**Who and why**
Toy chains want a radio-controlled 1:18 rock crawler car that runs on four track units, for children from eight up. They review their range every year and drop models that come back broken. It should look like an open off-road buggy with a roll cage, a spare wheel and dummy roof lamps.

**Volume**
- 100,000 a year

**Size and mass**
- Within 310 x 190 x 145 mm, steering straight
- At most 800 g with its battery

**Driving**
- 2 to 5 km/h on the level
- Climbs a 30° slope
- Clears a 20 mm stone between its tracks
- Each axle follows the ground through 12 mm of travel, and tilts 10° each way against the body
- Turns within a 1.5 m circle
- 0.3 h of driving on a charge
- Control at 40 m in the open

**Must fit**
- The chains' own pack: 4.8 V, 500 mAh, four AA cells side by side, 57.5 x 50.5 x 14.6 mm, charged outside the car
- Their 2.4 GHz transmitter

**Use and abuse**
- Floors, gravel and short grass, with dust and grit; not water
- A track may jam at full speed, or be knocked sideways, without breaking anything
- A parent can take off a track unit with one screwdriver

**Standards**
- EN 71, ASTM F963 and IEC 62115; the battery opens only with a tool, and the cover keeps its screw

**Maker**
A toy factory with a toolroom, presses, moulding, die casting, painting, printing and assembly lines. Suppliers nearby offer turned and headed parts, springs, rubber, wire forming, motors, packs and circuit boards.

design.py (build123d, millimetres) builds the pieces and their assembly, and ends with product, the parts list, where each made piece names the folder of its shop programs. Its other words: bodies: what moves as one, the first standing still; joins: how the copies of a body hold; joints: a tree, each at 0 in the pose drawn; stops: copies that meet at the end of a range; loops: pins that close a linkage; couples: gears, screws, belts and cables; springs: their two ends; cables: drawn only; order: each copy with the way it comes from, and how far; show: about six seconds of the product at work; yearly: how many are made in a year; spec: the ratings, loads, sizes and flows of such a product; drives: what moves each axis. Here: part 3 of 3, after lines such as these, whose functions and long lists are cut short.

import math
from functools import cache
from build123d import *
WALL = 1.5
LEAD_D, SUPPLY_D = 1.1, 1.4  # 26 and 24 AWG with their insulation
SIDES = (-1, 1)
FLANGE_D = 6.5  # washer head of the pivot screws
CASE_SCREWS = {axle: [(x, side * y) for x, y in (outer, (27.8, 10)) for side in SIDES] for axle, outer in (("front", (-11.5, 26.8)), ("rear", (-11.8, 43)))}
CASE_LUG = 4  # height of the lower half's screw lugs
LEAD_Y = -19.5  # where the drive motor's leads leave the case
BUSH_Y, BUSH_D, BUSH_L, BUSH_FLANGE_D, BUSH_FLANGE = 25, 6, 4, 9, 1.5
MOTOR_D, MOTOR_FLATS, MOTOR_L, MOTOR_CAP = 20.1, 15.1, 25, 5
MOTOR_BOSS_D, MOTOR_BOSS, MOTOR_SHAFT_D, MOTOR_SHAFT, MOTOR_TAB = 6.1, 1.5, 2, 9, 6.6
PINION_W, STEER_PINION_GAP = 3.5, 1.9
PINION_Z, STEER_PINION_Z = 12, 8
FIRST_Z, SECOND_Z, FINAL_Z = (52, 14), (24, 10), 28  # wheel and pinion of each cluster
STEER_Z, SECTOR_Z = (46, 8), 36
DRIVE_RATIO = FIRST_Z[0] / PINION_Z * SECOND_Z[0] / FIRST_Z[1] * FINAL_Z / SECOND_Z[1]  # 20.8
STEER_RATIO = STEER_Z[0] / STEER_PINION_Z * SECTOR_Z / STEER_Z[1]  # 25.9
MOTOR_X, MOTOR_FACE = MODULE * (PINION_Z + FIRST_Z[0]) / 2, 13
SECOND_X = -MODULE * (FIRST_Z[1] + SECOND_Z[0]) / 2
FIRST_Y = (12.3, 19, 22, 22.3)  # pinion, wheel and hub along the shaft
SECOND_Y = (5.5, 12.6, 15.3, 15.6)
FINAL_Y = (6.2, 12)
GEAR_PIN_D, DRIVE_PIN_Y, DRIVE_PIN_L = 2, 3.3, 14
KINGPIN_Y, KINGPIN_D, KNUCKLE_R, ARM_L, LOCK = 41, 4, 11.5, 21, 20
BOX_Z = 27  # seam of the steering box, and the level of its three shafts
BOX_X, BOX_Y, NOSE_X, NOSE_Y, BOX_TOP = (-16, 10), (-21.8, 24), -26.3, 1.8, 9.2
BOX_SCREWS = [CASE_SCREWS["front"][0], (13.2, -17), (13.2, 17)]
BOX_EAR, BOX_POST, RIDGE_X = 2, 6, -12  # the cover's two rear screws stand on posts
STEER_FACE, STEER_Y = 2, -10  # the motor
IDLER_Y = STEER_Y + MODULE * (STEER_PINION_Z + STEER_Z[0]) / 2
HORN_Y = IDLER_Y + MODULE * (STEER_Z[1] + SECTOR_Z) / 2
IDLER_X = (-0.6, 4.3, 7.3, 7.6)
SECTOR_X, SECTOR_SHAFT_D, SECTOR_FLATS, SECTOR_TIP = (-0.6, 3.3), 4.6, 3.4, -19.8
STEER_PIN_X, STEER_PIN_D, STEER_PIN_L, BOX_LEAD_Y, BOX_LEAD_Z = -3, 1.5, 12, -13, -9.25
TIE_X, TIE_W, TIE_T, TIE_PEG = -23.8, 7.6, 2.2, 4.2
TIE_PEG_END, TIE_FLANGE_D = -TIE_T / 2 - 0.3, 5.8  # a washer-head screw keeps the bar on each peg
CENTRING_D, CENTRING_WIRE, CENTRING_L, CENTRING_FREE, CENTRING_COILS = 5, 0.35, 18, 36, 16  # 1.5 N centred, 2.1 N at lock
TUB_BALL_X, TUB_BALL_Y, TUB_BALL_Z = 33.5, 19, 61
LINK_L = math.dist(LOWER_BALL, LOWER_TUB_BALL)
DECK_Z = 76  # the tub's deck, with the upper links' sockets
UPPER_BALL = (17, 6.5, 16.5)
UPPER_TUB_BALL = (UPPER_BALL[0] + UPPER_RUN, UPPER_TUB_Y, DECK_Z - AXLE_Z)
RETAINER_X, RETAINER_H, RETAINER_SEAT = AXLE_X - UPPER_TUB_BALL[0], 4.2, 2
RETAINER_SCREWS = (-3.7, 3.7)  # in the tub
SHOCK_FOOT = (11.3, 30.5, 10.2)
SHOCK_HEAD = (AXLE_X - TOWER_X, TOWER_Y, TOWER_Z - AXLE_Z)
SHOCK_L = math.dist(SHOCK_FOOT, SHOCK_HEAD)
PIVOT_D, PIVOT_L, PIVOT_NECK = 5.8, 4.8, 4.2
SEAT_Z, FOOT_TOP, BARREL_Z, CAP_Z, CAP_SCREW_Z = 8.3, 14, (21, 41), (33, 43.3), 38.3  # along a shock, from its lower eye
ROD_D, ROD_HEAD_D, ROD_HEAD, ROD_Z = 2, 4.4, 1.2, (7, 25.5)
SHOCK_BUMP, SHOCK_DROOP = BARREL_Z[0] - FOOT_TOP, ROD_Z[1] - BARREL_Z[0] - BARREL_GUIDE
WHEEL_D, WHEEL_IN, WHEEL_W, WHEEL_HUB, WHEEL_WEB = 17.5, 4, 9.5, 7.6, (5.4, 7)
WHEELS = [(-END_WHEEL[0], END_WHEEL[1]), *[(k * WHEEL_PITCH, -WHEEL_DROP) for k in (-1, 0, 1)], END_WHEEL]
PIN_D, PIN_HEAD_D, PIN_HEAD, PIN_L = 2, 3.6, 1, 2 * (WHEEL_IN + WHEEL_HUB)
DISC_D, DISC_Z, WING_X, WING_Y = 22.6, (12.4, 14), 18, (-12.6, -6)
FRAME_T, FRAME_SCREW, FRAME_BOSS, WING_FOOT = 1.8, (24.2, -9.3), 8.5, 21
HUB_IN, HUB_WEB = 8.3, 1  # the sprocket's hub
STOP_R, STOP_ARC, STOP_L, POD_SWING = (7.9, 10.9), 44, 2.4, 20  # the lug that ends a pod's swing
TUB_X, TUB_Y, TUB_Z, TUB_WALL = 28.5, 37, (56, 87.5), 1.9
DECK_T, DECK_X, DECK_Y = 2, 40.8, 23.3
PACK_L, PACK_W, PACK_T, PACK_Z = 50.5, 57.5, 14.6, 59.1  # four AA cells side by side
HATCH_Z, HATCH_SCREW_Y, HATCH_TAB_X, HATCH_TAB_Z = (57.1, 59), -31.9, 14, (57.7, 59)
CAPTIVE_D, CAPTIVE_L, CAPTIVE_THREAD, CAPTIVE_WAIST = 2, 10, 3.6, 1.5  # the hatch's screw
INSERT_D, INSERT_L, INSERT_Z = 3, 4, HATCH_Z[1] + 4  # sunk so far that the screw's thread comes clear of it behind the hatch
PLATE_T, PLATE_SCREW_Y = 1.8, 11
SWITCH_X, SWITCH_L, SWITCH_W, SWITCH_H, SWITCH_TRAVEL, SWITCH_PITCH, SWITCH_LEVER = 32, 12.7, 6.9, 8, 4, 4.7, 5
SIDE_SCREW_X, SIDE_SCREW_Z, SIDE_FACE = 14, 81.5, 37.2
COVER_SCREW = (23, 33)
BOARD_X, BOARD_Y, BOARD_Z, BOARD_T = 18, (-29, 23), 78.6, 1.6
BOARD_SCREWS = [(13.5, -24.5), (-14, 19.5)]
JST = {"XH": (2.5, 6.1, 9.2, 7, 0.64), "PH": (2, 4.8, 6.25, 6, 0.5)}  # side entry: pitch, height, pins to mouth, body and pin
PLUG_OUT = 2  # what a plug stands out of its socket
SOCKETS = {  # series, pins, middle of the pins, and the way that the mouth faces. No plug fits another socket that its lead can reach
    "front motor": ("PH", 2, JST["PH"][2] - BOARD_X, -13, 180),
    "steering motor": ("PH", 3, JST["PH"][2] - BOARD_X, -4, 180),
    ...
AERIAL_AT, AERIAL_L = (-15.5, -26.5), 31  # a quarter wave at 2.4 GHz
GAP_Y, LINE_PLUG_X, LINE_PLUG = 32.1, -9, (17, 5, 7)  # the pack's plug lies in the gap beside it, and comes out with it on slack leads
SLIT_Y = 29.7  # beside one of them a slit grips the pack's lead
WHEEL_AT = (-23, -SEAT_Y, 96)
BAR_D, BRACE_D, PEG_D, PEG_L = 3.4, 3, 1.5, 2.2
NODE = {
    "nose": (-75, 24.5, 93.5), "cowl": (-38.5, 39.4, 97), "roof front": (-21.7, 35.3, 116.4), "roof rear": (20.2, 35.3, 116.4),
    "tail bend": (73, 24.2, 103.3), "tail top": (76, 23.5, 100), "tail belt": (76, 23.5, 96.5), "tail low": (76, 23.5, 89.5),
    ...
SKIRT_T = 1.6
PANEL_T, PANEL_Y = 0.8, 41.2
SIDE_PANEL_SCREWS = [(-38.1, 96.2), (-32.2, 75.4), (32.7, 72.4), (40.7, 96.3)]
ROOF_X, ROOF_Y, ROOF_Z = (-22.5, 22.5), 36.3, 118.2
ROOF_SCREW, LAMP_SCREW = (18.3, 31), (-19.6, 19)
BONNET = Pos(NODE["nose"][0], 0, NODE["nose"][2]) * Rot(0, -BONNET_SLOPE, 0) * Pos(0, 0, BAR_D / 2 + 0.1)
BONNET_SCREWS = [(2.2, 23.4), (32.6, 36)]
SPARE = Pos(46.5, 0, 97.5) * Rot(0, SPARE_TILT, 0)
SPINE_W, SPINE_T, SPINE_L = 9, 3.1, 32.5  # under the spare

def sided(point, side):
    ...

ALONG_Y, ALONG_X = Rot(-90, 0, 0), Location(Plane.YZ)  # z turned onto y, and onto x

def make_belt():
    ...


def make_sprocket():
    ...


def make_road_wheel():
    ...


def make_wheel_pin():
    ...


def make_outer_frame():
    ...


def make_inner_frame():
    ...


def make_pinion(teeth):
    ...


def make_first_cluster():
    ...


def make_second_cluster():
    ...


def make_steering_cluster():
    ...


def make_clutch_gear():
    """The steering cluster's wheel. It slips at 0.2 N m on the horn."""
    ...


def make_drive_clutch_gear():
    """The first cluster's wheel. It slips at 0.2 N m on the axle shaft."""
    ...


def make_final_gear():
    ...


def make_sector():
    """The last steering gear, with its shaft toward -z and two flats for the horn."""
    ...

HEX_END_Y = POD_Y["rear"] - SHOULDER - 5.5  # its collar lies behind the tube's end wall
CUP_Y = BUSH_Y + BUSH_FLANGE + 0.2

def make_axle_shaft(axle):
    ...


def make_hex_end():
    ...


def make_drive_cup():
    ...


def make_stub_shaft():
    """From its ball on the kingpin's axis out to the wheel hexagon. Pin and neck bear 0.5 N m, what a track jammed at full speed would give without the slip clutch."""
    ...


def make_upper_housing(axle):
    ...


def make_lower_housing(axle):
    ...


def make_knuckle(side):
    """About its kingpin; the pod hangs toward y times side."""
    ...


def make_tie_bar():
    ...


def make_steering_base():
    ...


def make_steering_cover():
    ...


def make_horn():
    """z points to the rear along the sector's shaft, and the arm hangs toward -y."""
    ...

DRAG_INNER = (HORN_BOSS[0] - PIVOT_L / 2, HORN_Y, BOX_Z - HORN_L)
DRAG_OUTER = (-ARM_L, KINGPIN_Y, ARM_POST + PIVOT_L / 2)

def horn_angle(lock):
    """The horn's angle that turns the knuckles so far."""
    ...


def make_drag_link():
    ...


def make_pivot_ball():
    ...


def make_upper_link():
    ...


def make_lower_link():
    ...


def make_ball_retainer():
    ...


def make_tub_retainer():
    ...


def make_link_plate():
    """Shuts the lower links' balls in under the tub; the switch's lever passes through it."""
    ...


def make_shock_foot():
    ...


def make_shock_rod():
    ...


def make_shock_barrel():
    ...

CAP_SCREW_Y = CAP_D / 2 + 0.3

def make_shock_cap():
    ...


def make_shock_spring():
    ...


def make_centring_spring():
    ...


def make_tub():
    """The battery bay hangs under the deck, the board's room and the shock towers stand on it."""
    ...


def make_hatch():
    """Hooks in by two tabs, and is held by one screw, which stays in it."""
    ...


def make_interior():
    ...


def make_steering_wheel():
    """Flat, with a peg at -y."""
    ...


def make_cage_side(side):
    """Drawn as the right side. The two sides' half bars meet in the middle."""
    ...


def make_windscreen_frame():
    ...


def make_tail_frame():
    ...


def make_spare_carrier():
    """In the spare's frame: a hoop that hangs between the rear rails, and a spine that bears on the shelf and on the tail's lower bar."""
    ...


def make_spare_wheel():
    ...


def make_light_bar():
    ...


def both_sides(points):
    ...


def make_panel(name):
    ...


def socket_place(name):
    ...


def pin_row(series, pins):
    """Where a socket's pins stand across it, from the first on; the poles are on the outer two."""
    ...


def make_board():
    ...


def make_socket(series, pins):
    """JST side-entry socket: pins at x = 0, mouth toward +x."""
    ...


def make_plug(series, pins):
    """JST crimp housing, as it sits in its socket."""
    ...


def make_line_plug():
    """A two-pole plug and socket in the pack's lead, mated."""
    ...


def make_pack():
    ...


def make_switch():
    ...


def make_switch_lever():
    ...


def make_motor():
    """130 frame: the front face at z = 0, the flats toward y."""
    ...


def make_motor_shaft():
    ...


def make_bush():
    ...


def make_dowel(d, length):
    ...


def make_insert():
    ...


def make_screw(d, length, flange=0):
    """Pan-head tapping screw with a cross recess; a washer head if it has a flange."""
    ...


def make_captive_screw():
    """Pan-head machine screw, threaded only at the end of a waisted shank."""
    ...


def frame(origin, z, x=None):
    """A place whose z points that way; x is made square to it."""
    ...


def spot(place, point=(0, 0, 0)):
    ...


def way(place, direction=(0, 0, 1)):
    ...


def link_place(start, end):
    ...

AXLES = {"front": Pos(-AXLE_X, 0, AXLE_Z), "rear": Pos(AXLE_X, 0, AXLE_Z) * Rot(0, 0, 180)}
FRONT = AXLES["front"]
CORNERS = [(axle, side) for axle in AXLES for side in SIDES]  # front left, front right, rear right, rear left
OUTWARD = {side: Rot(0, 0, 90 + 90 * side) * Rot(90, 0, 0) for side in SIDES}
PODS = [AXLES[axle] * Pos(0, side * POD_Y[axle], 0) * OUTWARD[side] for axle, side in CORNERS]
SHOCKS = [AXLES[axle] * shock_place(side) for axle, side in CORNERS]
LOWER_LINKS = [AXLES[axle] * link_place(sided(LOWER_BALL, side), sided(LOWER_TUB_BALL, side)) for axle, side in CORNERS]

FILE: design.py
UPPER_LINKS = [AXLES[axle] * link_place(sided(UPPER_BALL, side), sided(UPPER_TUB_BALL, side)) for axle, side in CORNERS]
BOX = FRONT * Pos(0, 0, BOX_Z)
MOTORS = [*[at * frame((MOTOR_X, MOTOR_FACE, 0), (0, 1, 0), (0, 0, 1)) for at in AXLES.values()], BOX * Pos(STEER_FACE, STEER_Y) * ALONG_X]
KNUCKLES = [FRONT * Pos(0, side * KINGPIN_Y, 0) for side in SIDES]
PIVOTS = [*[AXLES[axle] * Pos(*sided(at, side)) * OUTWARD[side] for at in (SHOCK_FOOT, SHOCK_HEAD) for axle, side in CORNERS], FRONT * frame(DRAG_INNER, (-1, 0, 0)), FRONT * Pos(*DRAG_OUTER)]
ENDS = [Rot(0, 0, 180), Location()]  # the tub's front and rear
RETAINERS = [at * Pos(UPPER_BALL[0], 0, UPPER_BALL[2]) for at in AXLES.values()]
TUB_RETAINERS = [end * Pos(RETAINER_X, 0, DECK_Z) for end in ENDS]
SWITCH = frame((SWITCH_X, 0, TUB_BALL_Z + SWITCH_H), (0, 0, -1), (0, 1, 0))
DRAG_LINK = FRONT * frame(DRAG_INNER, (0, 0, 1), Vector(DRAG_OUTER) - Vector(DRAG_INNER))
FLIP = Rot(0, 180, 0)

if __name__ == "__main__":
    assembly = Compound(children=[
        Pos() * make_tub(),  # Tub-1
        Pos() * make_hatch(),  # Battery hatch-1
        Pos(0, 0, PACK_Z + PACK_T / 2) * make_pack(),  # Battery pack-1
        Pos(LINE_PLUG_X, GAP_Y, HATCH_Z[1] + LINE_PLUG[2] / 2) * make_line_plug(),  # Battery plug-1
        Pos(0, 0, BOARD_Z) * make_board(),  # Receiver board-1
        socket_place("battery") * make_socket("XH", 2),  # Socket-1
        socket_place("battery") * make_plug("XH", 2),  # Plug-1
        socket_place("switch") * make_socket("XH", 3),  # Switch socket-1
        socket_place("switch") * make_plug("XH", 3),  # Switch plug-1
        socket_place("steering motor") * make_socket("PH", 3),  # Steering socket-1
        socket_place("steering motor") * make_plug("PH", 3),  # Steering plug-1
        *[socket_place(f"{axle} motor") * make_socket("PH", 2) for axle in AXLES],  # Motor socket
        *[socket_place(f"{axle} motor") * make_plug("PH", 2) for axle in AXLES],  # Motor plug
        SWITCH * make_switch(),  # Switch-1
        SWITCH * make_switch_lever(),  # Switch lever-1
        *[end * Pos(0, 0, TUB_BALL_Z) * make_link_plate() for end in ENDS],  # Link plate
        Pos(0, 0, TUB_Z[1]) * make_interior(),  # Interior-1
        Pos(*WHEEL_AT) * ALONG_X * make_steering_wheel(),  # Steering wheel-1
        Pos() * make_cage_side(-1),  # Left cage side-1
        Pos() * make_cage_side(1),  # Right cage side-1
        Pos() * make_windscreen_frame(),  # Windscreen frame-1
        Pos() * make_tail_frame(),  # Tail frame-1
        SPARE * make_spare_carrier(),  # Spare carrier-1
        SPARE * make_spare_wheel(),  # Spare wheel-1
        *[Pos(0, y, 0) * Rot(90, 0, 0) * make_panel("side") for y in (-PANEL_Y, PANEL_Y + PANEL_T)],  # Side panel
        BONNET * make_panel("bonnet"),  # Bonnet-1
        Pos(0, 0, ROOF_Z) * make_panel("roof"),  # Roof-1
        Pos(0, 0, ROOF_Z + PANEL_T) * make_light_bar(),  # Light bar-1
        AXLES["front"] * make_upper_housing("front"),  # Front upper housing-1
        AXLES["front"] * make_lower_housing("front"),  # Front lower housing-1
        AXLES["rear"] * make_upper_housing("rear"),  # Rear upper housing-1
        AXLES["rear"] * make_lower_housing("rear"),  # Rear lower housing-1
        *[at * make_motor() for at in MOTORS],  # Motor
        *[at * make_motor_shaft() for at in MOTORS],  # Motor shaft
        *[at * Pos(0, 0, MOTOR_SHAFT - PINION_W) * make_pinion(PINION_Z) for at in MOTORS[:2]],  # Pinion
        MOTORS[2] * Pos(0, 0, STEER_PINION_GAP) * make_pinion(STEER_PINION_Z),  # Steering pinion-1
        *[at * Pos(0, FIRST_Y[0], 0) * ALONG_Y * make_first_cluster() for at in AXLES.values()],  # First cluster
        *[at * Pos(0, FIRST_Y[1], 0) * ALONG_Y * make_drive_clutch_gear() for at in AXLES.values()],  # Drive clutch gear
        *[at * Pos(SECOND_X, SECOND_Y[0], 0) * ALONG_Y * make_second_cluster() for at in AXLES.values()],  # Second cluster
        *[at * Pos(SECOND_X, DRIVE_PIN_Y, 0) * ALONG_Y * make_dowel(GEAR_PIN_D, DRIVE_PIN_L) for at in AXLES.values()],  # Drive gear pin
        *[at * Pos(0, FINAL_Y[0], 0) * ALONG_Y * make_final_gear() for at in AXLES.values()],  # Final gear
        AXLES["front"] * ALONG_Y * make_axle_shaft("front"),  # Front shaft-1
        AXLES["rear"] * ALONG_Y * make_axle_shaft("rear"),  # Rear shaft-1
        *[AXLES[axle] * Pos(0, side * BUSH_Y, 0) * OUTWARD[side] * make_bush() for axle, side in CORNERS],  # Bush
        *[FRONT * Pos(0, side * CUP_Y, 0) * OUTWARD[side] * make_drive_cup() for side in SIDES],  # Drive cup
        *[at * OUTWARD[side] * make_stub_shaft() for at, side in zip(KNUCKLES, SIDES)],  # Stub shaft
        *[AXLES["rear"] * Pos(0, side * HEX_END_Y, 0) * OUTWARD[side] * make_hex_end() for side in SIDES],  # Hex end
        KNUCKLES[0] * make_knuckle(-1),  # Left knuckle-1
        KNUCKLES[1] * make_knuckle(1),  # Right knuckle-1
        FRONT * make_tie_bar(),  # Tie bar-1
        FRONT * Pos(TIE_X, -CENTRING_L / 2, 0) * ALONG_Y * make_centring_spring(),  # Centring spring-1
        BOX * make_steering_base(),  # Steering base-1
        BOX * make_steering_cover(),  # Steering cover-1
        BOX * Pos(IDLER_X[0], IDLER_Y) * ALONG_X * make_steering_cluster(),  # Steering cluster-1
        BOX * Pos(IDLER_X[1], IDLER_Y) * ALONG_X * make_clutch_gear(),  # Clutch gear-1

        BOX * Pos(STEER_PIN_X, IDLER_Y) * ALONG_X * make_dowel(STEER_PIN_D, STEER_PIN_L),  # Steering gear pin-1
        BOX * Pos(SECTOR_X[0], HORN_Y) * ALONG_X * make_sector(),  # Sector-1
        BOX * Pos(0, HORN_Y) * ALONG_X * make_horn(),  # Horn-1
        DRAG_LINK * make_drag_link(),  # Drag link-1
        *[at * make_lower_link() for at in LOWER_LINKS],  # Lower link
        *[at * make_upper_link() for at in UPPER_LINKS],  # Upper link
        *[at * make_ball_retainer() for at in RETAINERS],  # Ball retainer
        *[at * make_tub_retainer() for at in TUB_RETAINERS],  # Tub retainer
        *[at * make_pivot_ball() for at in PIVOTS],  # Pivot ball
        *[at * make_shock_foot() for at in SHOCKS],  # Shock foot
        *[at * Pos(0, 0, ROD_Z[0]) * make_shock_rod() for at in SHOCKS],  # Shock rod
        *[at * make_shock_barrel() for at in SHOCKS],  # Shock barrel
        *[at * make_shock_cap() for at in SHOCKS],  # Shock cap
        *[at * Pos(0, 0, SEAT_Z) * make_shock_spring() for at in SHOCKS],  # Shock spring
        *[pod * make_outer_frame() for pod in PODS],  # Outer frame
        *[pod * FLIP * make_inner_frame() for pod in PODS],  # Inner frame
        *[pod * make_sprocket() for pod in PODS],  # Sprocket
        *[pod * make_belt() for pod in PODS],  # Track belt
        *[pod * Pos(*at) * turn * Pos(0, 0, WHEEL_IN) * make_road_wheel() for pod in PODS for at in WHEELS for turn in (Location(), FLIP)],  # Road wheel
        *[pod * Pos(*at, -PIN_L / 2) * make_wheel_pin() for pod in PODS for at in WHEELS],  # Wheel pin
        *[pod * Pos(0, 0, HUB_WEB) * make_screw(2, 10) for pod in PODS],  # Hub screw
        *[pod * FLIP * Pos(side * FRAME_SCREW[0], FRAME_SCREW[1], 2) * make_screw(2, 8) for pod in PODS for side in SIDES],  # Frame screw
        *[at * Pos(x, y, -CASE_LUG) * FLIP * make_screw(2.6, 10) for axle, at in AXLES.items() for x, y in CASE_SCREWS[axle]],  # Housing screw
        BOX * Pos(*BOX_SCREWS[0], BOX_EAR) * make_screw(2.6, 10),  # Steering box screw-1
        *[BOX * Pos(x, y, BOX_POST) * make_screw(2.6, 14) for x, y in BOX_SCREWS[1:]],  # Steering post screw
        BOX * frame((SECTOR_TIP - 1.3, HORN_Y, 0), (-1, 0, 0)) * make_screw(2, 6),  # Horn screw-1
        *[at * Pos(0, 0, PIVOT_L / 2) * make_screw(2.6, 10, FLANGE_D) for at in PIVOTS],  # Pivot screw
        *[at * Pos(-ARM_L, 0, TIE_PEG_END) * FLIP * make_screw(2, 4, TIE_FLANGE_D) for at in KNUCKLES],  # Tie screw
        *[at * Pos(0, 0, RETAINER_SEAT) * make_screw(2, 6) for at in RETAINERS],  # Retainer screw
        *[at * Pos(0, y, RETAINER_SEAT) * make_screw(2, 6) for at in TUB_RETAINERS for y in RETAINER_SCREWS],  # Tub retainer screw
        *[end * Pos(TUB_BALL_X, side * PLATE_SCREW_Y, TUB_BALL_Z - PLATE_T) * FLIP * make_screw(2.6, 8) for end in ENDS for side in SIDES],  # Plate screw
        *[at * frame((0, CAP_SCREW_Y, CAP_SCREW_Z), (0, 1, 0)) * make_screw(1.7, 10) for at in SHOCKS],  # Shock screw
        *[Pos(x, y, BOARD_Z + BOARD_T) * make_screw(2, 6) for x, y in BOARD_SCREWS],  # Board screw
        *[Pos(sx * COVER_SCREW[0], sy * COVER_SCREW[1], TUB_Z[1] + WALL) * make_screw(2, 6) for sx in SIDES for sy in SIDES],  # Interior screw
        *[frame((x * SIDE_SCREW_X, side * (SIDE_FACE + SKIRT_T), SIDE_SCREW_Z), (0, side, 0)) * make_screw(2.6, 8) for side in SIDES for x in SIDES],  # Cage screw
        *[frame((x, side * (PANEL_Y + PANEL_T), z), (0, side, 0)) * make_screw(1.7, 5) for side in SIDES for x, z in SIDE_PANEL_SCREWS],  # Panel screw
        *[BONNET * Pos(x, y, PANEL_T) * make_screw(1.7, 5) for x, y in both_sides(BONNET_SCREWS)],  # Bonnet screw
        *[Pos(*sided(ROOF_SCREW, side), ROOF_Z + PANEL_T) * make_screw(1.7, 5) for side in SIDES],  # Roof screw
        *[Pos(*sided(LAMP_SCREW, side), NODE["roof front"][2] - BAR_D / 2 - 0.3) * FLIP * make_screw(2, 10) for side in SIDES],  # Light bar screw
        SPARE * Pos(0, 0, -SPINE_T) * FLIP * make_screw(2.6, 10),  # Spare screw-1
        Pos(0, HATCH_SCREW_Y, HATCH_Z[0]) * FLIP * make_captive_screw(),  # Hatch screw-1
        Pos(0, HATCH_SCREW_Y, INSERT_Z) * FLIP * make_insert(),  # Hatch insert-1
    ])


def copies(name, *numbers):
    return [f"{name}-{n}" for n in numbers]


def span(name, first, count):
    return copies(name, *range(first, first + count))


def moulded(folder, material, colour="black"):
    return {"folder": folder, "material": material, "finish": f"{colour} plastic"}


def tapping(size):
    return {"bought": f"TAPPING {size}", "finish": "zinc steel"}


def washer_head(d, length, pitch, grams):
    thread = {"male": True, "d": d, "pitch": -pitch, "from": [0, 0, 0], "to": [0, 0, -length]}
    return {"bought": f"washer-head tapping screw {d} x {length}", "material": "steel", "finish": "zinc steel", "grams": grams, "threads": [thread]}


def jst(name, kind, grams):
    return {"bought": f"JST {name} {kind}, {'3' if 'XH' in name else '2'} A", "material": "PA6", "finish": "white plastic", "grams": grams}


RED, WHITE, POM = "#ee2a1e", "white", "acetal (POM)"
VOLTS, MOTOR_RPM, MOTOR_STALL, MOTOR_AMPS = 4.8, 14000, 0.008, 2.3  # free speed; N m and A stalled
SUPPLY_OHMS, BRIDGE_OHMS = 0.4, 0.46  # pack, fuse and leads; one bridge with its shunt
SUPPLY_AMPS = 3  # what the supply's plugs and switch bear
MOTOR = f"small brushed DC motor 130 with knurled {MOTOR_SHAFT} mm shaft and 100 nF, {VOLTS} V, {MOTOR_RPM} rpm, {1000 * MOTOR_STALL:.0f} mNm and {MOTOR_AMPS} A stalled"
SLIDE_SWITCH = f"slide switch SPDT, {SWITCH_L} x {SWITCH_W}, {SWITCH_TRAVEL} mm travel, lever {SWITCH_LEVER}, 3 A"
PIECES = {
    "Tub": moulded("tub", "ABS"),
    "Battery hatch": moulded("battery_hatch", "ABS"),
    "Link plate": moulded("link_plate", "ABS"),
    "Interior": moulded("interior", "ABS"),
    "Steering wheel": moulded("steering_wheel", "ABS"),
    "Left cage side": moulded("left_cage_side", "ABS", RED),
    "Right cage side": moulded("right_cage_side", "ABS", RED),
    "Windscreen frame": moulded("windscreen_frame", "ABS", RED),
    "Tail frame": moulded("tail_frame", "ABS", RED),
    "Spare carrier": moulded("spare_carrier", "ABS", RED),
    "Spare wheel": moulded("spare_wheel", "PVC"),
    "Light bar": moulded("light_bar", "ABS"),
    "Side panel": {"folder": "side_panel", "material": "aluminium 5052-H32", "finish": "black paint"},
    "Bonnet": {"folder": "bonnet", "material": "aluminium 5052-H32", "finish": "black paint"},
    "Roof": {"folder": "roof", "material": "aluminium 5052-H32", "finish": "black paint"},
    "Front upper housing": moulded("front_upper_housing", "ABS"),
    "Front lower housing": moulded("front_lower_housing", "ABS"),
    "Rear upper housing": moulded("rear_upper_housing", "ABS"),
    "Rear lower housing": moulded("rear_lower_housing", "ABS"),
    "Pinion": moulded("pinion", "PA6", WHITE),
    "First cluster": moulded("first_cluster", "PA6", WHITE),
    "Drive clutch gear": moulded("drive_clutch_gear", POM, WHITE),
    "Second cluster": moulded("second_cluster", POM, WHITE),
    "Final gear": moulded("final_gear", "PA6", WHITE),
    "Front shaft": {"folder": "front_shaft", "material": "cold-heading steel C10C", "finish": "zinc steel"},
    "Rear shaft": {"folder": "rear_shaft", "material": "cold-heading steel C10C", "finish": "zinc steel"},
    "Drive cup": moulded("drive_cup", "PA6"),
    "Stub shaft": moulded("stub_shaft", POM),
    "Hex end": moulded("hex_end", "PA6"),
    "Left knuckle": moulded("left_knuckle", "PA6"),
    "Right knuckle": moulded("right_knuckle", "PA6"),
    "Tie bar": moulded("tie_bar", "PA6"),
    "Drag link": moulded("drag_link", "PA6"),
    "Horn": moulded("horn", "PA6"),
    "Steering base": moulded("steering_base", "ABS"),
    "Steering cover": moulded("steering_cover", "ABS"),
    "Steering pinion": moulded("steering_pinion", "PA6", WHITE),
    "Clutch gear": moulded("clutch_gear", POM, WHITE),
    "Steering cluster": moulded("steering_cluster", "PA6", WHITE),
    "Sector": moulded("sector", POM, WHITE),
    "Lower link": moulded("lower_link", "PA6"),
    "Upper link": moulded("upper_link", "PA6"),
    "Ball retainer": moulded("ball_retainer", "ABS"),
    "Tub retainer": moulded("tub_retainer", "ABS"),
    "Pivot ball": moulded("pivot_ball", POM),
    "Shock foot": moulded("shock_foot", "PA6", RED),
    "Shock barrel": moulded("shock_barrel", "PA6", RED),
    "Shock cap": moulded("shock_cap", "PA6", RED),
    "Shock rod": {"folder": "shock_rod", "material": "cold-heading steel C10C", "finish": "zinc steel"},
    "Shock spring": {"folder": "shock_spring", "material": "stainless steel 304", "finish": "stainless steel"},
    "Centring spring": {"folder": "centring_spring", "material": "stainless steel 304", "finish": "stainless steel"},
    "Outer frame": moulded("outer_frame", "PA6"),
    "Inner frame": moulded("inner_frame", "PA6"),
    "Sprocket": moulded("sprocket", POM),
    "Road wheel": moulded("road_wheel", POM),
    "Wheel pin": {"folder": "wheel_pin", "material": "cold-heading steel C10C", "finish": "zinc steel"},
    "Track belt": {"folder": "track_belt", "material": "TPE", "finish": "black rubber"},
    "Receiver board": {"folder": "receiver_board", "material": "FR4", "finish": "green plastic"},
    "Motor": {"bought": MOTOR, "material": "steel", "finish": "zinc steel", "grams": 16.6},
    "Motor shaft": {"bought": MOTOR, "material": "steel", "finish": "steel", "grams": 0.27},
    "Battery pack": {"bought": "NiCd battery pack 4 x AA, 4.8 V 500 mAh, with lead and polarised keyed plug", "material": "steel", "finish": "yellow plastic", "grams": 76},
    # One half of the next is on the pack's lead, and the two part for charging; the mated pair is one piece
    "Battery plug": {"bought": "polarised two-pole wire-to-wire connector, 2.5 pitch, 3 A, plug and socket", "material": "PA6", "finish": "black plastic", "grams": 0.8},
    "Socket": jst("S2B-XH-A", "board socket, 2 pins", 0.35),
    "Plug": jst("XHP-2", "polarised crimp plug, 2 pins", 0.25),
    "Switch socket": jst("S3B-XH-A", "board socket, 3 pins", 0.45),
    "Switch plug": jst("XHP-3", "polarised crimp plug, 3 pins", 0.3),
    "Steering socket": jst("S3B-PH-K", "board socket, 3 pins", 0.2),
    "Steering plug": jst("PHR-3", "polarised crimp plug, 3 pins", 0.15),
    "Motor socket": jst("S2B-PH-K", "board socket, 2 pins", 0.15),
    "Motor plug": jst("PHR-2", "polarised crimp plug, 2 pins", 0.1),
    "Switch": {"bought": SLIDE_SWITCH, "material": "zinc steel", "finish": "zinc steel", "grams": 1.5},
    "Switch lever": {"bought": SLIDE_SWITCH, "material": "pom", "finish": "black plastic", "grams": 0.3},
    "Bush": {"bought": "flanged sintered bush 3 x 6 x 4, flange 9 x 1.5", "material": "sintered bronze", "finish": "bronze", "grams": 0.9},
    "Drive gear pin": {"bought": f"ISO2338 2x{DRIVE_PIN_L}"},
    "Steering gear pin": {"bought": f"ISO2338 {STEER_PIN_D}x{STEER_PIN_L}"},
    "Pivot screw": washer_head(2.6, 10, 1.1, 0.6),
    "Tie screw": washer_head(2, 4, 0.9, 0.25),
    **dict.fromkeys(["Housing screw", "Steering box screw", "Spare screw"], tapping("2.6x10")),
    **dict.fromkeys(["Plate screw", "Cage screw"], tapping("2.6x8")),
    **dict.fromkeys(["Hub screw", "Light bar screw"], tapping("2x10")),
    "Frame screw": tapping("2x8"),
    "Hatch screw": {"bought": f"captive pan-head screw M{CAPTIVE_D} x {CAPTIVE_L} with waisted shank", "material": "steel", "finish": "zinc steel", "grams": 0.3,
                    "threads": [{"male": True, "d": CAPTIVE_D, "pitch": 0.4, "from": [0, 0, CAPTIVE_THREAD - CAPTIVE_L], "to": [0, 0, -CAPTIVE_L]}]},
    "Hatch insert": {"bought": f"INSERT M{CAPTIVE_D}x{INSERT_L}"},
    **dict.fromkeys(["Horn screw", "Retainer screw", "Tub retainer screw", "Board screw", "Interior screw"], tapping("2x6")),
    "Steering post screw": tapping("2.6x14"),
    "Shock screw": tapping("1.7x10"),
    **dict.fromkeys(["Panel screw", "Bonnet screw", "Roof screw"], tapping("1.7x5")),
}

BODIES, JOINS, JOINTS, LOOPS, COUPLES, STOPS, SPRINGS = {"chassis": ["Tub-1"]}, [], [], [], [], [], []
CORNER_NAMES = ["front left", "front right", "rear right", "rear left"]
X, Y, Z = (1, 0, 0), (0, 1, 0), (0, 0, 1)


def joint(name, kind, on, parts, at, axis, **more):
    """A body, and the joint that carries it."""
    BODIES[name] = parts
    JOINTS.append({"name": name, "type": kind, "on": on, "moves": name, "at": list(at), "axis": list(axis), **more})


def mesh(follows, drive, ratio, *between):
    COUPLES.append({"follows": follows, "drive": drive, "ratio": ratio, "between": list(between)})


def swing(axle, tilt, lean, turn):
    """What a ball does in 16 mm of heave and 14 degrees of roll each way; the shocks' strokes set the ends. lean: at the front axle."""
    return {"tilt": [-tilt, tilt], "lean": sorted(v if axle == "front" else -v for v in lean), "turn": [-turn, turn]}


# Suspension: each axle hangs on four ball-ended links and two shocks.
AXLE_PARTS = {
    "front": ["Front upper housing-1", "Front lower housing-1", "Steering base-1", "Steering cover-1", "Motor-3", "Steering gear pin-1", "Centring spring-1", "Steering box screw-1", *span("Steering post screw", 1, 2)],
    "rear": ["Rear upper housing-1", "Rear lower housing-1"],
}
for k, (corner, (axle, side)) in enumerate(zip(CORNER_NAMES, CORNERS)):
    n, a, shock = k + 1, k // 2 + 1, SHOCKS[k]
    for level, link in (("Lower", LOWER_LINKS[k]), ("Upper", UPPER_LINKS[k])):
        name = f"{corner} {level.lower()} link"
        joint(name, "ball", "chassis", [f"{level} link-{n}"], spot(link, (LINK_L, 0, 0)), way(link, X), range=swing(axle, 3.5, (-23.6, 6.3), 7), lifted=True)
        if level == "Lower" and side < 0:
            parts = [*AXLE_PARTS[axle], f"Motor-{a}", f"Drive gear pin-{a}", f"Ball retainer-{a}", f"Retainer screw-{a}", *span("Housing screw", 4 * a - 3, 4)]
            joint(f"{axle} axle", "ball", name, parts + [c for piece in ("Bush", "Pivot ball", "Pivot screw") for c in span(piece, n, 2)], spot(link), X, range=swing(axle, 3, (-7.4, 29.1), 14), lifted=True)
        else:
            LOOPS.append({"between": [name, f"{axle} axle"], "type": "ball", "at": spot(link), "axis": way(link, X)})
    joint(f"{corner} shock", "ball", "chassis", [f"Shock {part}-{n}" for part in ("cap", "barrel", "screw")], spot(shock, (0, 0, SHOCK_L)), way(shock), range=swing(axle, 2, (-17.3, 4.4), 3), lifted=True)
    joint(f"{corner} stroke", "slide", f"{corner} shock", [f"Shock {part}-{n}" for part in ("foot", "rod", "spring")], spot(shock, (0, 0, BARREL_Z[0])), way(shock),
          range=[-SHOCK_DROOP, SHOCK_BUMP], after={f"{CORNER_NAMES[k ^ 1]} stroke": (SHOCK_BUMP - SHOCK_DROOP) / 2}, lifted=True)
    LOOPS.append({"between": [f"{corner} stroke", f"{axle} axle"], "type": "ball", "at": spot(shock), "axis": way(shock)})
    STOPS += [{"joint": f"{corner} stroke", "at": at, "between": [f"Shock {part}-{n}", f"Shock barrel-{n}"]} for at, part in ((-SHOCK_DROOP, "rod"), (SHOCK_BUMP, "foot"))]
    SPRINGS.append({"copy": f"Shock spring-{n}", "from": [f"{corner} stroke", spot(shock, (0, 0, SEAT_Z))], "to": [f"{corner} shock", spot(shock, (0, 0, CAP_Z[0]))]})
    JOINS.append([f"Shock rod-{n}", f"Shock foot-{n}", "press"])

# Drive: motor, three spur stages and a through shaft in each axle; a positive turn drives forward
LEFT = (0, -1, 0)
for a, (axle, at) in enumerate(AXLES.items(), 1):
    ends = span("Drive cup", 1, 2) if axle == "front" else span("Hex end", 1, 2)
    shaft = f"{axle.capitalize()} shaft-1"
    joint(f"{axle} drive", "hinge", f"{axle} axle", [shaft, f"Final gear-{a}", *ends], spot(at), LEFT)
    joint(f"{axle} second cluster", "hinge", f"{axle} axle", [f"Second cluster-{a}"], spot(at, (SECOND_X, SECOND_Y[1], 0)), LEFT)
    joint(f"{axle} first cluster", "hinge", f"{axle} axle", [f"First cluster-{a}", f"Drive clutch gear-{a}"], spot(at, (0, FIRST_Y[1], 0)), LEFT)
    joint(f"{axle} rotor", "hinge", f"{axle} axle", [f"Motor shaft-{a}", f"Pinion-{a}"], spot(MOTORS[a - 1]), LEFT)
    mesh(f"{axle} second cluster", f"{axle} drive", -FINAL_Z / SECOND_Z[1], f"Second cluster-{a}", f"Final gear-{a}")
    mesh(f"{axle} first cluster", f"{axle} second cluster", -SECOND_Z[0] / FIRST_Z[1], f"First cluster-{a}", f"Second cluster-{a}")
    mesh(f"{axle} rotor", f"{axle} first cluster", -FIRST_Z[0] / PINION_Z, f"Pinion-{a}", f"Drive clutch gear-{a}")
    JOINS += [[shaft, part, "press"] for part in (f"Final gear-{a}", *ends)]
PINIONS = ["Pinion-1", "Pinion-2", "Steering pinion-1"]
JOINS += [[f"Motor shaft-{n}", pinion, "press"] for n, pinion in enumerate(PINIONS, 1)]
BODIES["rear drive"] += span("Sprocket", 3, 2) + span("Hub screw", 3, 2)

STEERING = [round(horn_angle(side * (LOCK - 0.05)), 1) for side in (1, -1)]
# Steering: motor, two spur stages with the slip clutch between them, horn, drag link, right knuckle, tie bar, left knuckle
joint("steering", "hinge", "front axle", ["Sector-1", "Horn-1", "Horn screw-1", "Pivot ball-9", "Pivot screw-9"], spot(BOX, (BOX_X[0], HORN_Y, 0)), X, range=STEERING)
joint("steering cluster", "hinge", "front axle", ["Steering cluster-1", "Clutch gear-1"], spot(BOX, (IDLER_X[1], IDLER_Y, 0)), X)
joint("steering rotor", "hinge", "front axle", ["Motor shaft-3", "Steering pinion-1"], spot(MOTORS[2]), X)
mesh("steering cluster", "steering", -SECTOR_Z / STEER_Z[1], "Steering cluster-1", "Sector-1")
mesh("steering rotor", "steering cluster", -STEER_Z[0] / STEER_PINION_Z, "Steering pinion-1", "Clutch gear-1")
joint("left kingpin", "hinge", "front axle", ["Left knuckle-1", "Tie screw-1"], spot(KNUCKLES[0]), Z, range=[-LOCK, LOCK])
joint("right kingpin", "hinge", "front axle", ["Right knuckle-1", "Tie screw-2", "Pivot ball-10", "Pivot screw-10"], spot(KNUCKLES[1]), Z, range=[-LOCK, LOCK])
joint("tie bar", "hinge", "right kingpin", ["Tie bar-1"], spot(KNUCKLES[1], (-ARM_L, 0, 0)), Z, range=[-LOCK, LOCK])
joint("drag link", "ball", "steering", ["Drag link-1"], spot(FRONT, DRAG_INNER), X, range={"tilt": [-5.3, 1], "lean": [-3.7, 2.8], "turn": [-30, 21]})
LOOPS += [{"between": ["tie bar", "left kingpin"], "at": spot(KNUCKLES[0], (-ARM_L, 0, 0)), "axis": Z}, {"between": ["drag link", "right kingpin"], "type": "ball", "at": spot(FRONT, DRAG_OUTER), "axis": Z}]
STOPS += [{"joint": "right kingpin", "at": side * LOCK, "between": ["Tie bar-1", "Front lower housing-1"]} for side in SIDES]
SPRINGS.append({"copy": "Centring spring-1", "from": ["front axle", spot(FRONT, (TIE_X, -CENTRING_L / 2, 0))], "to": ["tie bar", spot(FRONT, (TIE_X, CENTRING_L / 2, 0))], "window": True})
for n, hand in enumerate(("left", "right"), 1):
    joint(f"{hand} stub", "hinge", f"{hand} kingpin", [f"Stub shaft-{n}", f"Sprocket-{n}", f"Hub screw-{n}"], spot(KNUCKLES[n - 1]), LEFT)
    mesh(f"{hand} stub", "front drive", 1, f"Stub shaft-{n}", f"Drive cup-{n}")

# Pods: each rocks on its spigot, and its belt turns five pairs of wheels.
for k, (corner, pod) in enumerate(zip(CORNER_NAMES, PODS)):
    n, (axle, hand) = k + 1, corner.split()
    carrier, stop, sprocket = (f"{hand} kingpin", f"{hand.capitalize()} knuckle-1", f"{hand} stub") if axle == "front" else ("rear axle", "Rear lower housing-1", "rear drive")
    joint(f"{corner} pod", "hinge", carrier, [f"Inner frame-{n}", f"Outer frame-{n}", f"Track belt-{n}", *span("Frame screw", 2 * n - 1, 2)], spot(pod, (0, 0, -DISC_Z[0])), LEFT, range=[-POD_SWING, POD_SWING], lifted=True)
    STOPS += [{"joint": f"{corner} pod", "at": side * POD_SWING, "between": [f"Inner frame-{n}", stop]} for side in SIDES]
    for w, at in enumerate(WHEELS, 1):
        pin = len(WHEELS) * k + w
        pair = span("Road wheel", 2 * pin - 1, 2)
        joint(f"{corner} wheel {w}", "hinge", f"{corner} pod", [f"Wheel pin-{pin}", *pair], spot(pod, at), LEFT)
        COUPLES.append({"follows": f"{corner} wheel {w}", "drive": sprocket, "between": [pair[0], f"Sprocket-{n}"], "belt": f"Track belt-{n}"})
        JOINS += [[f"Wheel pin-{pin}", wheel, "press"] for wheel in pair]

joint("power switch", "slide", "chassis", ["Switch lever-1"], spot(SWITCH, (0, 0, SWITCH_H)), Y, range=[0, SWITCH_TRAVEL])
JOINS += [["Steering wheel-1", "Interior-1", "glue"]]
JOINS += [["Hatch insert-1", "Tub-1", "press"]]
SOCKET_COPIES = dict(zip(SOCKETS, ["Motor socket-1", "Steering socket-1", "Motor socket-2", "Switch socket-1", "Socket-1"]))
PLUG_COPIES = dict(zip(SOCKETS, ["Motor plug-1", "Steering plug-1", "Motor plug-2", "Switch plug-1", "Plug-1"]))
JOINS += [[socket, "Receiver board-1", "solder"] for socket in SOCKET_COPIES.values()]
JOINS += [[PLUG_COPIES[name], SOCKET_COPIES[name], "press"] for name in SOCKETS]  # held by their contacts and a friction latch, and pulled out by hand
JOINS += [[member, f"{hand} cage side-1", "glue"] for member in ("Windscreen frame-1", "Tail frame-1", "Spare carrier-1") for hand in ("Left", "Right")]


def put(parts, come_from=Z, travel=40, **more):
    return {"put": [parts] if isinstance(parts, str) else list(parts), "from": list(come_from), "travel": travel, **more}


def group(name, first, *steps):
    return {"group": name, "steps": [{"put": [first] if isinstance(first, str) else list(first)}, *steps]}


def back(direction):
    return [-v for v in direction]


def motor_group(n):
    return group(f"motor {n}", [f"Motor-{n}", f"Motor shaft-{n}"], put(PINIONS[n - 1], way(MOTORS[n - 1]), 10))


def axle_group(a, axle):
    inward, right, name = way(AXLES[axle], X), way(AXLES[axle], Y), axle.capitalize()
    left, ends = back(right), "Drive cup" if axle == "front" else "Hex end"
    steps = [
        group(f"{axle} shaft", f"{name} shaft-1", put(f"Final gear-{a}", right, 70), put(f"First cluster-{a}", right, 70), put(f"Drive clutch gear-{a}", right, 70), put(f"Bush-{2 * a - 1}", left, 50), put(f"Bush-{2 * a}", right, 50),
              put(f"{ends}-1", left, 15), put(f"{ends}-2", right, 15)),
        group(f"{axle} second cluster", f"Drive gear pin-{a}", put(f"Second cluster-{a}", right, 20)),
        motor_group(a),
    ]
    train = [put(f"@{axle} second cluster", back(inward), 20), put(f"@motor {a}", inward, 20)]
    if axle == "front":  # the tie bar holds the knuckles on the shaft while it is laid in
        steps.append(group("tie bar", "Tie bar-1", put("Centring spring-1")))
        train += [put("Stub shaft-1", left, 15), put("Stub shaft-2", right, 15), put("Left knuckle-1", left, 30), put("Right knuckle-1", right, 30),
                  put("@tie bar", back(Z), 15), put(span("Tie screw", 1, 2), back(Z), 15)]
    steps.append(group(f"{axle} train", f"@{axle} shaft", *train))
    inside = [put(f"@{axle} train"), put(span("Lower link", 2 * a - 1, 2)), put(f"{name} upper housing-1"), put(span("Housing screw", 4 * a - 3, 4), back(Z), 20)]
    if axle == "front":
        steps += [motor_group(3), group("steering cluster", "Steering gear pin-1", put("Steering cluster-1", X, 20), put("Clutch gear-1", X, 20))]
        steps.append(group("steering train", "Sector-1", put("@steering cluster", LEFT, 20), put("@motor 3", LEFT, 20)))
        inside += [put("Steering base-1"), put("@steering train"), put("Steering cover-1"), put(["Steering box screw-1", *span("Steering post screw", 1, 2)]),
                   put("Horn-1", back(X), 20), put("Horn screw-1", back(X), 20), put("@drag link", back(X), 20), put("Pivot screw-9", back(X), 20), put("Pivot screw-10")]
        steps.append(group("drag link", "Drag link-1", put("Pivot ball-9", way(DRAG_LINK, LEFT), 10), put("Pivot ball-10", Z, 10)))
    return [*steps, group(f"{axle} axle", f"{name} lower housing-1", *inside)]


def shock_group(n):
    up, out = way(SHOCKS[n - 1]), way(SHOCKS[n - 1], Y)
    return group(f"shock {n}", f"Shock barrel-{n}", put(f"Shock rod-{n}", up), put(f"Shock cap-{n}", up, 15), put(f"Shock screw-{n}", out, 10), put(f"Shock spring-{n}", back(up)),
                 put(f"Shock foot-{n}", back(up), 15), put(copies("Pivot ball", n, n + 4), out, 10))


def pod_group(n):
    out, wheels = way(PODS[n - 1]), span("Road wheel", 10 * n - 9, 10)
    return group(f"pod {n}", f"Inner frame-{n}", put(f"Sprocket-{n}", out), put(f"Hub screw-{n}", out), put(f"Outer frame-{n}", out), put(span("Frame screw", 2 * n - 1, 2), back(out), 20),
                 put(wheels[::2], out, 20), put(span("Wheel pin", 5 * n - 4, 5), out), put(wheels[1::2], back(out), 20),
                 {"put": [f"Track belt-{n}"], "in_place": "wound"})  # an endless ring, stretched over the wheels


ORDER = [
    *axle_group(1, "front"), *axle_group(2, "rear"), *[shock_group(n) for n in (1, 2, 3, 4)], *[pod_group(n) for n in (1, 2, 3, 4)],
    group("board", "Receiver board-1", put(SOCKET_COPIES.values())),
    group("interior", "Interior-1", put("Steering wheel-1")),
    group("roof", "Windscreen frame-1", put("Roof-1"), put("Light bar-1"), put(span("Light bar screw", 1, 2), back(Z), 15)),
    group("spare", "Spare carrier-1", put("Spare wheel-1", way(SPARE)), put("Spare screw-1", back(way(SPARE)), 15)),
    {"put": ["Tub-1"]}, put("Hatch insert-1", back(Z), 25), put("@board"), put(span("Board screw", 1, 2)), put(["Switch-1", "Switch lever-1"], back(Z)),
    put("@front axle", back(Z), 80), put("@rear axle", back(Z), 80), put(span("Link plate", 1, 2), back(Z)), put(span("Plate screw", 1, 4), back(Z)),
    put(span("Upper link", 1, 4)), put(span("Ball retainer", 1, 2) + span("Tub retainer", 1, 2)), put(span("Retainer screw", 1, 2) + span("Tub retainer screw", 1, 4)),
    *[{"put": [plug], "path": [way(socket_place(name), (5.7, 0, 0)), [0, 0, 20]]} for name, plug in PLUG_COPIES.items()],
    *[step for n in (1, 2, 3, 4) for step in ({"put": [f"@shock {n}"], "path": [way(PODS[n - 1], (0, 0, 1.5)), way(AXLES[CORNERS[n - 1][0]], (-20, 0, 50))]}, put(copies("Pivot screw", n, n + 4), way(PODS[n - 1])))],
    put("@interior"), put(span("Interior screw", 1, 4)),
    put("Left cage side-1", LEFT, 60), put(span("Cage screw", 1, 2), LEFT), put("@roof", Y, 90), {"put": ["@spare"], "path": [[0, PEG_L + 0.5, 0], [0, 0, 40]]},
    {"put": ["Tail frame-1"], "path": [[0, PEG_L + 0.5, 0], [30, 0, -10]]},
    put("Right cage side-1", Y, 60), put(span("Cage screw", 3, 2), Y), put(span("Roof screw", 1, 2)), put("Bonnet-1", way(BONNET)), put(span("Bonnet screw", 1, 4), way(BONNET)),
    put("Side panel-1", LEFT), put(span("Panel screw", 1, 4), LEFT), put("Side panel-2", Y), put(span("Panel screw", 5, 4), Y),
    *[put(f"@pod {n}", way(PODS[n - 1])) for n in (1, 2, 3, 4)],
    put("Battery pack-1", back(Z)), put("Battery plug-1", back(Z)), {"put": ["Battery hatch-1"], "path": [[0, -1.1, 0], [0, 0, -20]]}, put("Hatch screw-1", back(Z)),
]

# Supply: one rail of 4.8 V from the pack, 1.7 A mean. It runs through the pack's plug, socket J5, a resettable fuse (2 A hold,
# against shorts and a reversed pack) and the switch on J4. Both axles stalled draw 2.9 A. With the steering it would be 3.8 A,
# so the receiver then pulses the drives to keep the sum at the 3 A of plugs and switch, and the rail stays at 3.6 V or more.
# Logic: a diode and a reservoir feed a 2.5 V regulator for the 2.4 GHz receiver (25 mA), which so runs on down to 2.9 V on the rail.
# Each motor has an AT8833 bridge of its own (2 A, with dead time and braking) and a shunt that the receiver reads:
# U3 drives the steering by J2 and the front axle by J1, and U4 the rear axle by J3.
# If an axle draws over 1 A for 3 s, both are cut off for 10 s, so a jammed motor averages 1.3 W.
# The steering pulls over at 1.4 to 1.6 A (0.13 to 0.15 N m at the kingpins, against 0.11 of track scrub and spring),
# and is then held at 0.8 A (1.3 W, 70 C at length). The spring centres it once the car rolls.
# The receiver ramps its voltage up over 0.3 s, so that it meets its stops without slipping the clutch.
# There are no brakes or encoders
CABLES = []


def lead(colour, *through, d=LEAD_D):
    CABLES.append({"d": d, "finish": f"{colour} plastic", "through": [[body, spot(at, point), way(at, Vector(heading).normalized())] for body, at, point, heading in through]})


def into_plug(name, pole):
    series, pins, *_ = SOCKETS[name]
    _, high, mouth, *_ = JST[series]
    return "chassis", socket_place(name), (mouth + PLUG_OUT, pole * pin_row(series, pins)[-1], high / 2), back(X)


def through_slot(name, pole):
    """Across the deck, and between the tub's wall and the interior's tongue."""
    series, _, x, *_ = SOCKETS[name]
    return [("chassis", socket_place(name), (reach - abs(x), pole * LEAD_D / 2, JST[series][1] / 2), back(X)) for reach in (DECK_X + 2, TUB_X + 0.5, TUB_X - TUB_WALL - 0.5)]


CAR, BACK = Location(), MOTOR_L + MOTOR_BOSS
for pole, colour in zip(SIDES, ("black", "red")):
    for axle, at in AXLES.items():
        y, body = LEAD_Y - pole * 0.7, f"{axle} axle"
        lead("black", (body, at, (MOTOR_X, MOTOR_FACE - BACK, pole * MOTOR_TAB), LEFT), (body, at, (MOTOR_X + 7.8, y, 0), X), (body, at, (MOTOR_X + 10.5, y, 0), X),
             (body, at, (35, y + 4.5, 13), (0.2, 0, 1)), ("chassis", at, (37.5, y + 5.5, 32), (0.15, 0.15, 1)), *through_slot(f"{axle} motor", pole), into_plug(f"{axle} motor", pole))
    y, low, tab = BOX_LEAD_Y - pole * LEAD_D / 2, BOX_LEAD_Z, STEER_Y - pole * MOTOR_TAB
    lead("black", ("front axle", BOX, (STEER_FACE - BACK + 0.6, tab, -1), back(Z)), ("front axle", BOX, (STEER_FACE - BACK + 0.6, tab, low + 3.6), back(Z)), ("front axle", BOX, (STEER_FACE - BACK + 4.2, tab, low), X),
         ("front axle", BOX, (-5, y, low), X), ("front axle", BOX, (BOX_X[1] + 3.5, y, low), X), ("front axle", BOX, (22, y + 1, 3), (0.5, 0, 1)),
         *through_slot("steering motor", pole), into_plug("steering motor", pole))
    pin, y, z = (pole - 1) * SWITCH_PITCH / 2, SOCKETS["switch"][3] + pole * 0.8, BOARD_Z + BOARD_T + JST["PH"][1] / 2
    lead("red", ("chassis", CAR, (SWITCH_X, pin, TUB_BALL_Z + SWITCH_H + 3.2), Z), ("chassis", CAR, (SWITCH_X - 0.2, (pin + y) / 2, DECK_Z + 2), Z),
         ("chassis", CAR, (TUB_X - TUB_WALL / 2, y, z), back(X)), into_plug("switch", pole), d=SUPPLY_D)
    # Beside the pack its own lead (65 mm) and the car's (50 mm) lie folded, one on each side of the rib
    front, rear = (LINE_PLUG_X + side * LINE_PLUG[0] / 2 for side in SIDES)
    low, high, inner, outer = HATCH_Z[1] + LINE_PLUG[2] / 2 - 1 - pole * 0.75, DECK_Z - DECK_T - 3.2 + pole * 0.75, GAP_Y - 1.9, GAP_Y + 1.8
    lead(colour, ("chassis", CAR, (2.5 - PACK_L / 2 - pole * 0.75, PACK_W / 2 - 2.3, high + 1), Y), ("chassis", CAR, (front + 1, outer, high + 1), X), ("chassis", CAR, (17, outer, high), X),
         ("chassis", CAR, (21.7 + pole * 0.75, outer - 0.5, (low + high) / 2), back(Z)), ("chassis", CAR, (17, GAP_Y + 0.5, low), back(X)), ("chassis", CAR, (rear, GAP_Y, low), back(X)), d=SUPPLY_D)
    x = SOCKETS["battery"][2] - pole * SUPPLY_D / 2
    lead(colour, ("chassis", CAR, (front, GAP_Y, low), back(X)), ("chassis", CAR, (front - 4.3 - pole * 0.75, GAP_Y - 1, (low + high - 1) / 2), Z), ("chassis", CAR, (front, inner, high - 1), X),
         ("chassis", CAR, (x - 4.5, inner, high - 1.6), X), ("chassis", CAR, (x, SLIT_Y, DECK_Z - DECK_T), Z), ("chassis", CAR, (x, SLIT_Y, DECK_Z + 2), Z), into_plug("battery", pole), d=SUPPLY_D)
lead("white", ("chassis", CAR, (*AERIAL_AT, BOARD_Z + BOARD_T), Z), ("chassis", CAR, (AERIAL_AT[0] + 5, AERIAL_AT[1], BOARD_Z + BOARD_T + 5), X), ("chassis", CAR, (AERIAL_AT[0] + AERIAL_L - 3, AERIAL_AT[1], BOARD_Z + BOARD_T + 5), X))


def motor_drive(name, n, ratio, stages, speed):
    """Rated at a quarter of the motor's stall torque; the peak is what the supply gives two stalled motors. Each stage of gears passes nine tenths."""
    stall = MOTOR_STALL * ratio * 0.9**stages
    amps = VOLTS / (VOLTS / MOTOR_AMPS + BRIDGE_OHMS + 2 * SUPPLY_OHMS)
    return {"joint": name, "by": [f"Motor-{n}", f"Motor shaft-{n}"], "rated": round(stall / 4, 3), "peak": round(stall * amps / MOTOR_AMPS, 3), "speed": round(speed)}


def springs_at(*strokes):
    return {f"{corner} stroke": stroke for corner, stroke in zip(CORNER_NAMES, strokes)}


def pods_at(*angles):
    return {f"{corner} pod": angle for corner, angle in zip(CORNER_NAMES, angles)}


def driven(angle):
    return {"front drive": angle, "rear drive": angle}

product = {
    "name": "RC tracked rock crawler 1:18",
    "yearly": 100000,
    "pieces": PIECES,
    "bodies": BODIES,
    "joins": JOINS,
    "joints": JOINTS,
    "stops": STOPS,
    "loops": LOOPS,
    "couples": COUPLES,
    "springs": SPRINGS,
    "drives": [
        *[motor_drive(f"{axle} drive", n, DRIVE_RATIO, 3, 6 * MOTOR_RPM / DRIVE_RATIO) for n, axle in enumerate(AXLES, 1)],
        motor_drive("steering", 3, STEER_RATIO, 2, max(STEERING) / 0.2),  # to full lock in a fifth of a second
    ],
    "cables": CABLES,
    "order": ORDER,
    "show": [
        {"move": {**driven(300), **springs_at(0, 0, 0, 0), "steering": STEERING[0]}, "seconds": 1, "steady": True},
        {"move": {**driven(600), **springs_at(0, 0, 0, 0), "steering": STEERING[1]}, "seconds": 1, "steady": True},
        {"move": {**driven(900), **springs_at(SHOCK_BUMP, SHOCK_BUMP, 0, 0), **pods_at(-14, -14, 0, 0), "steering": 0}, "seconds": 1, "steady": True},
        {"move": {**driven(1200), **springs_at(SHOCK_BUMP, -SHOCK_DROOP, -SHOCK_DROOP, SHOCK_BUMP), **pods_at(14, 0, 0, -14)}, "seconds": 1, "steady": True},
        {"move": {**driven(1500), **springs_at(0, 0, SHOCK_BUMP, SHOCK_BUMP), **pods_at(0, 0, 14, 14)}, "seconds": 1, "steady": True},
        {"move": {**driven(1800), **springs_at(0, 0, 0, 0), **pods_at(0, 0, 0, 0)}, "seconds": 1, "steady": True},
    ],
    "spec": {"size": [270, 165, 130], "grams": 710, "volts": VOLTS, "run_hours": 0.3},
}
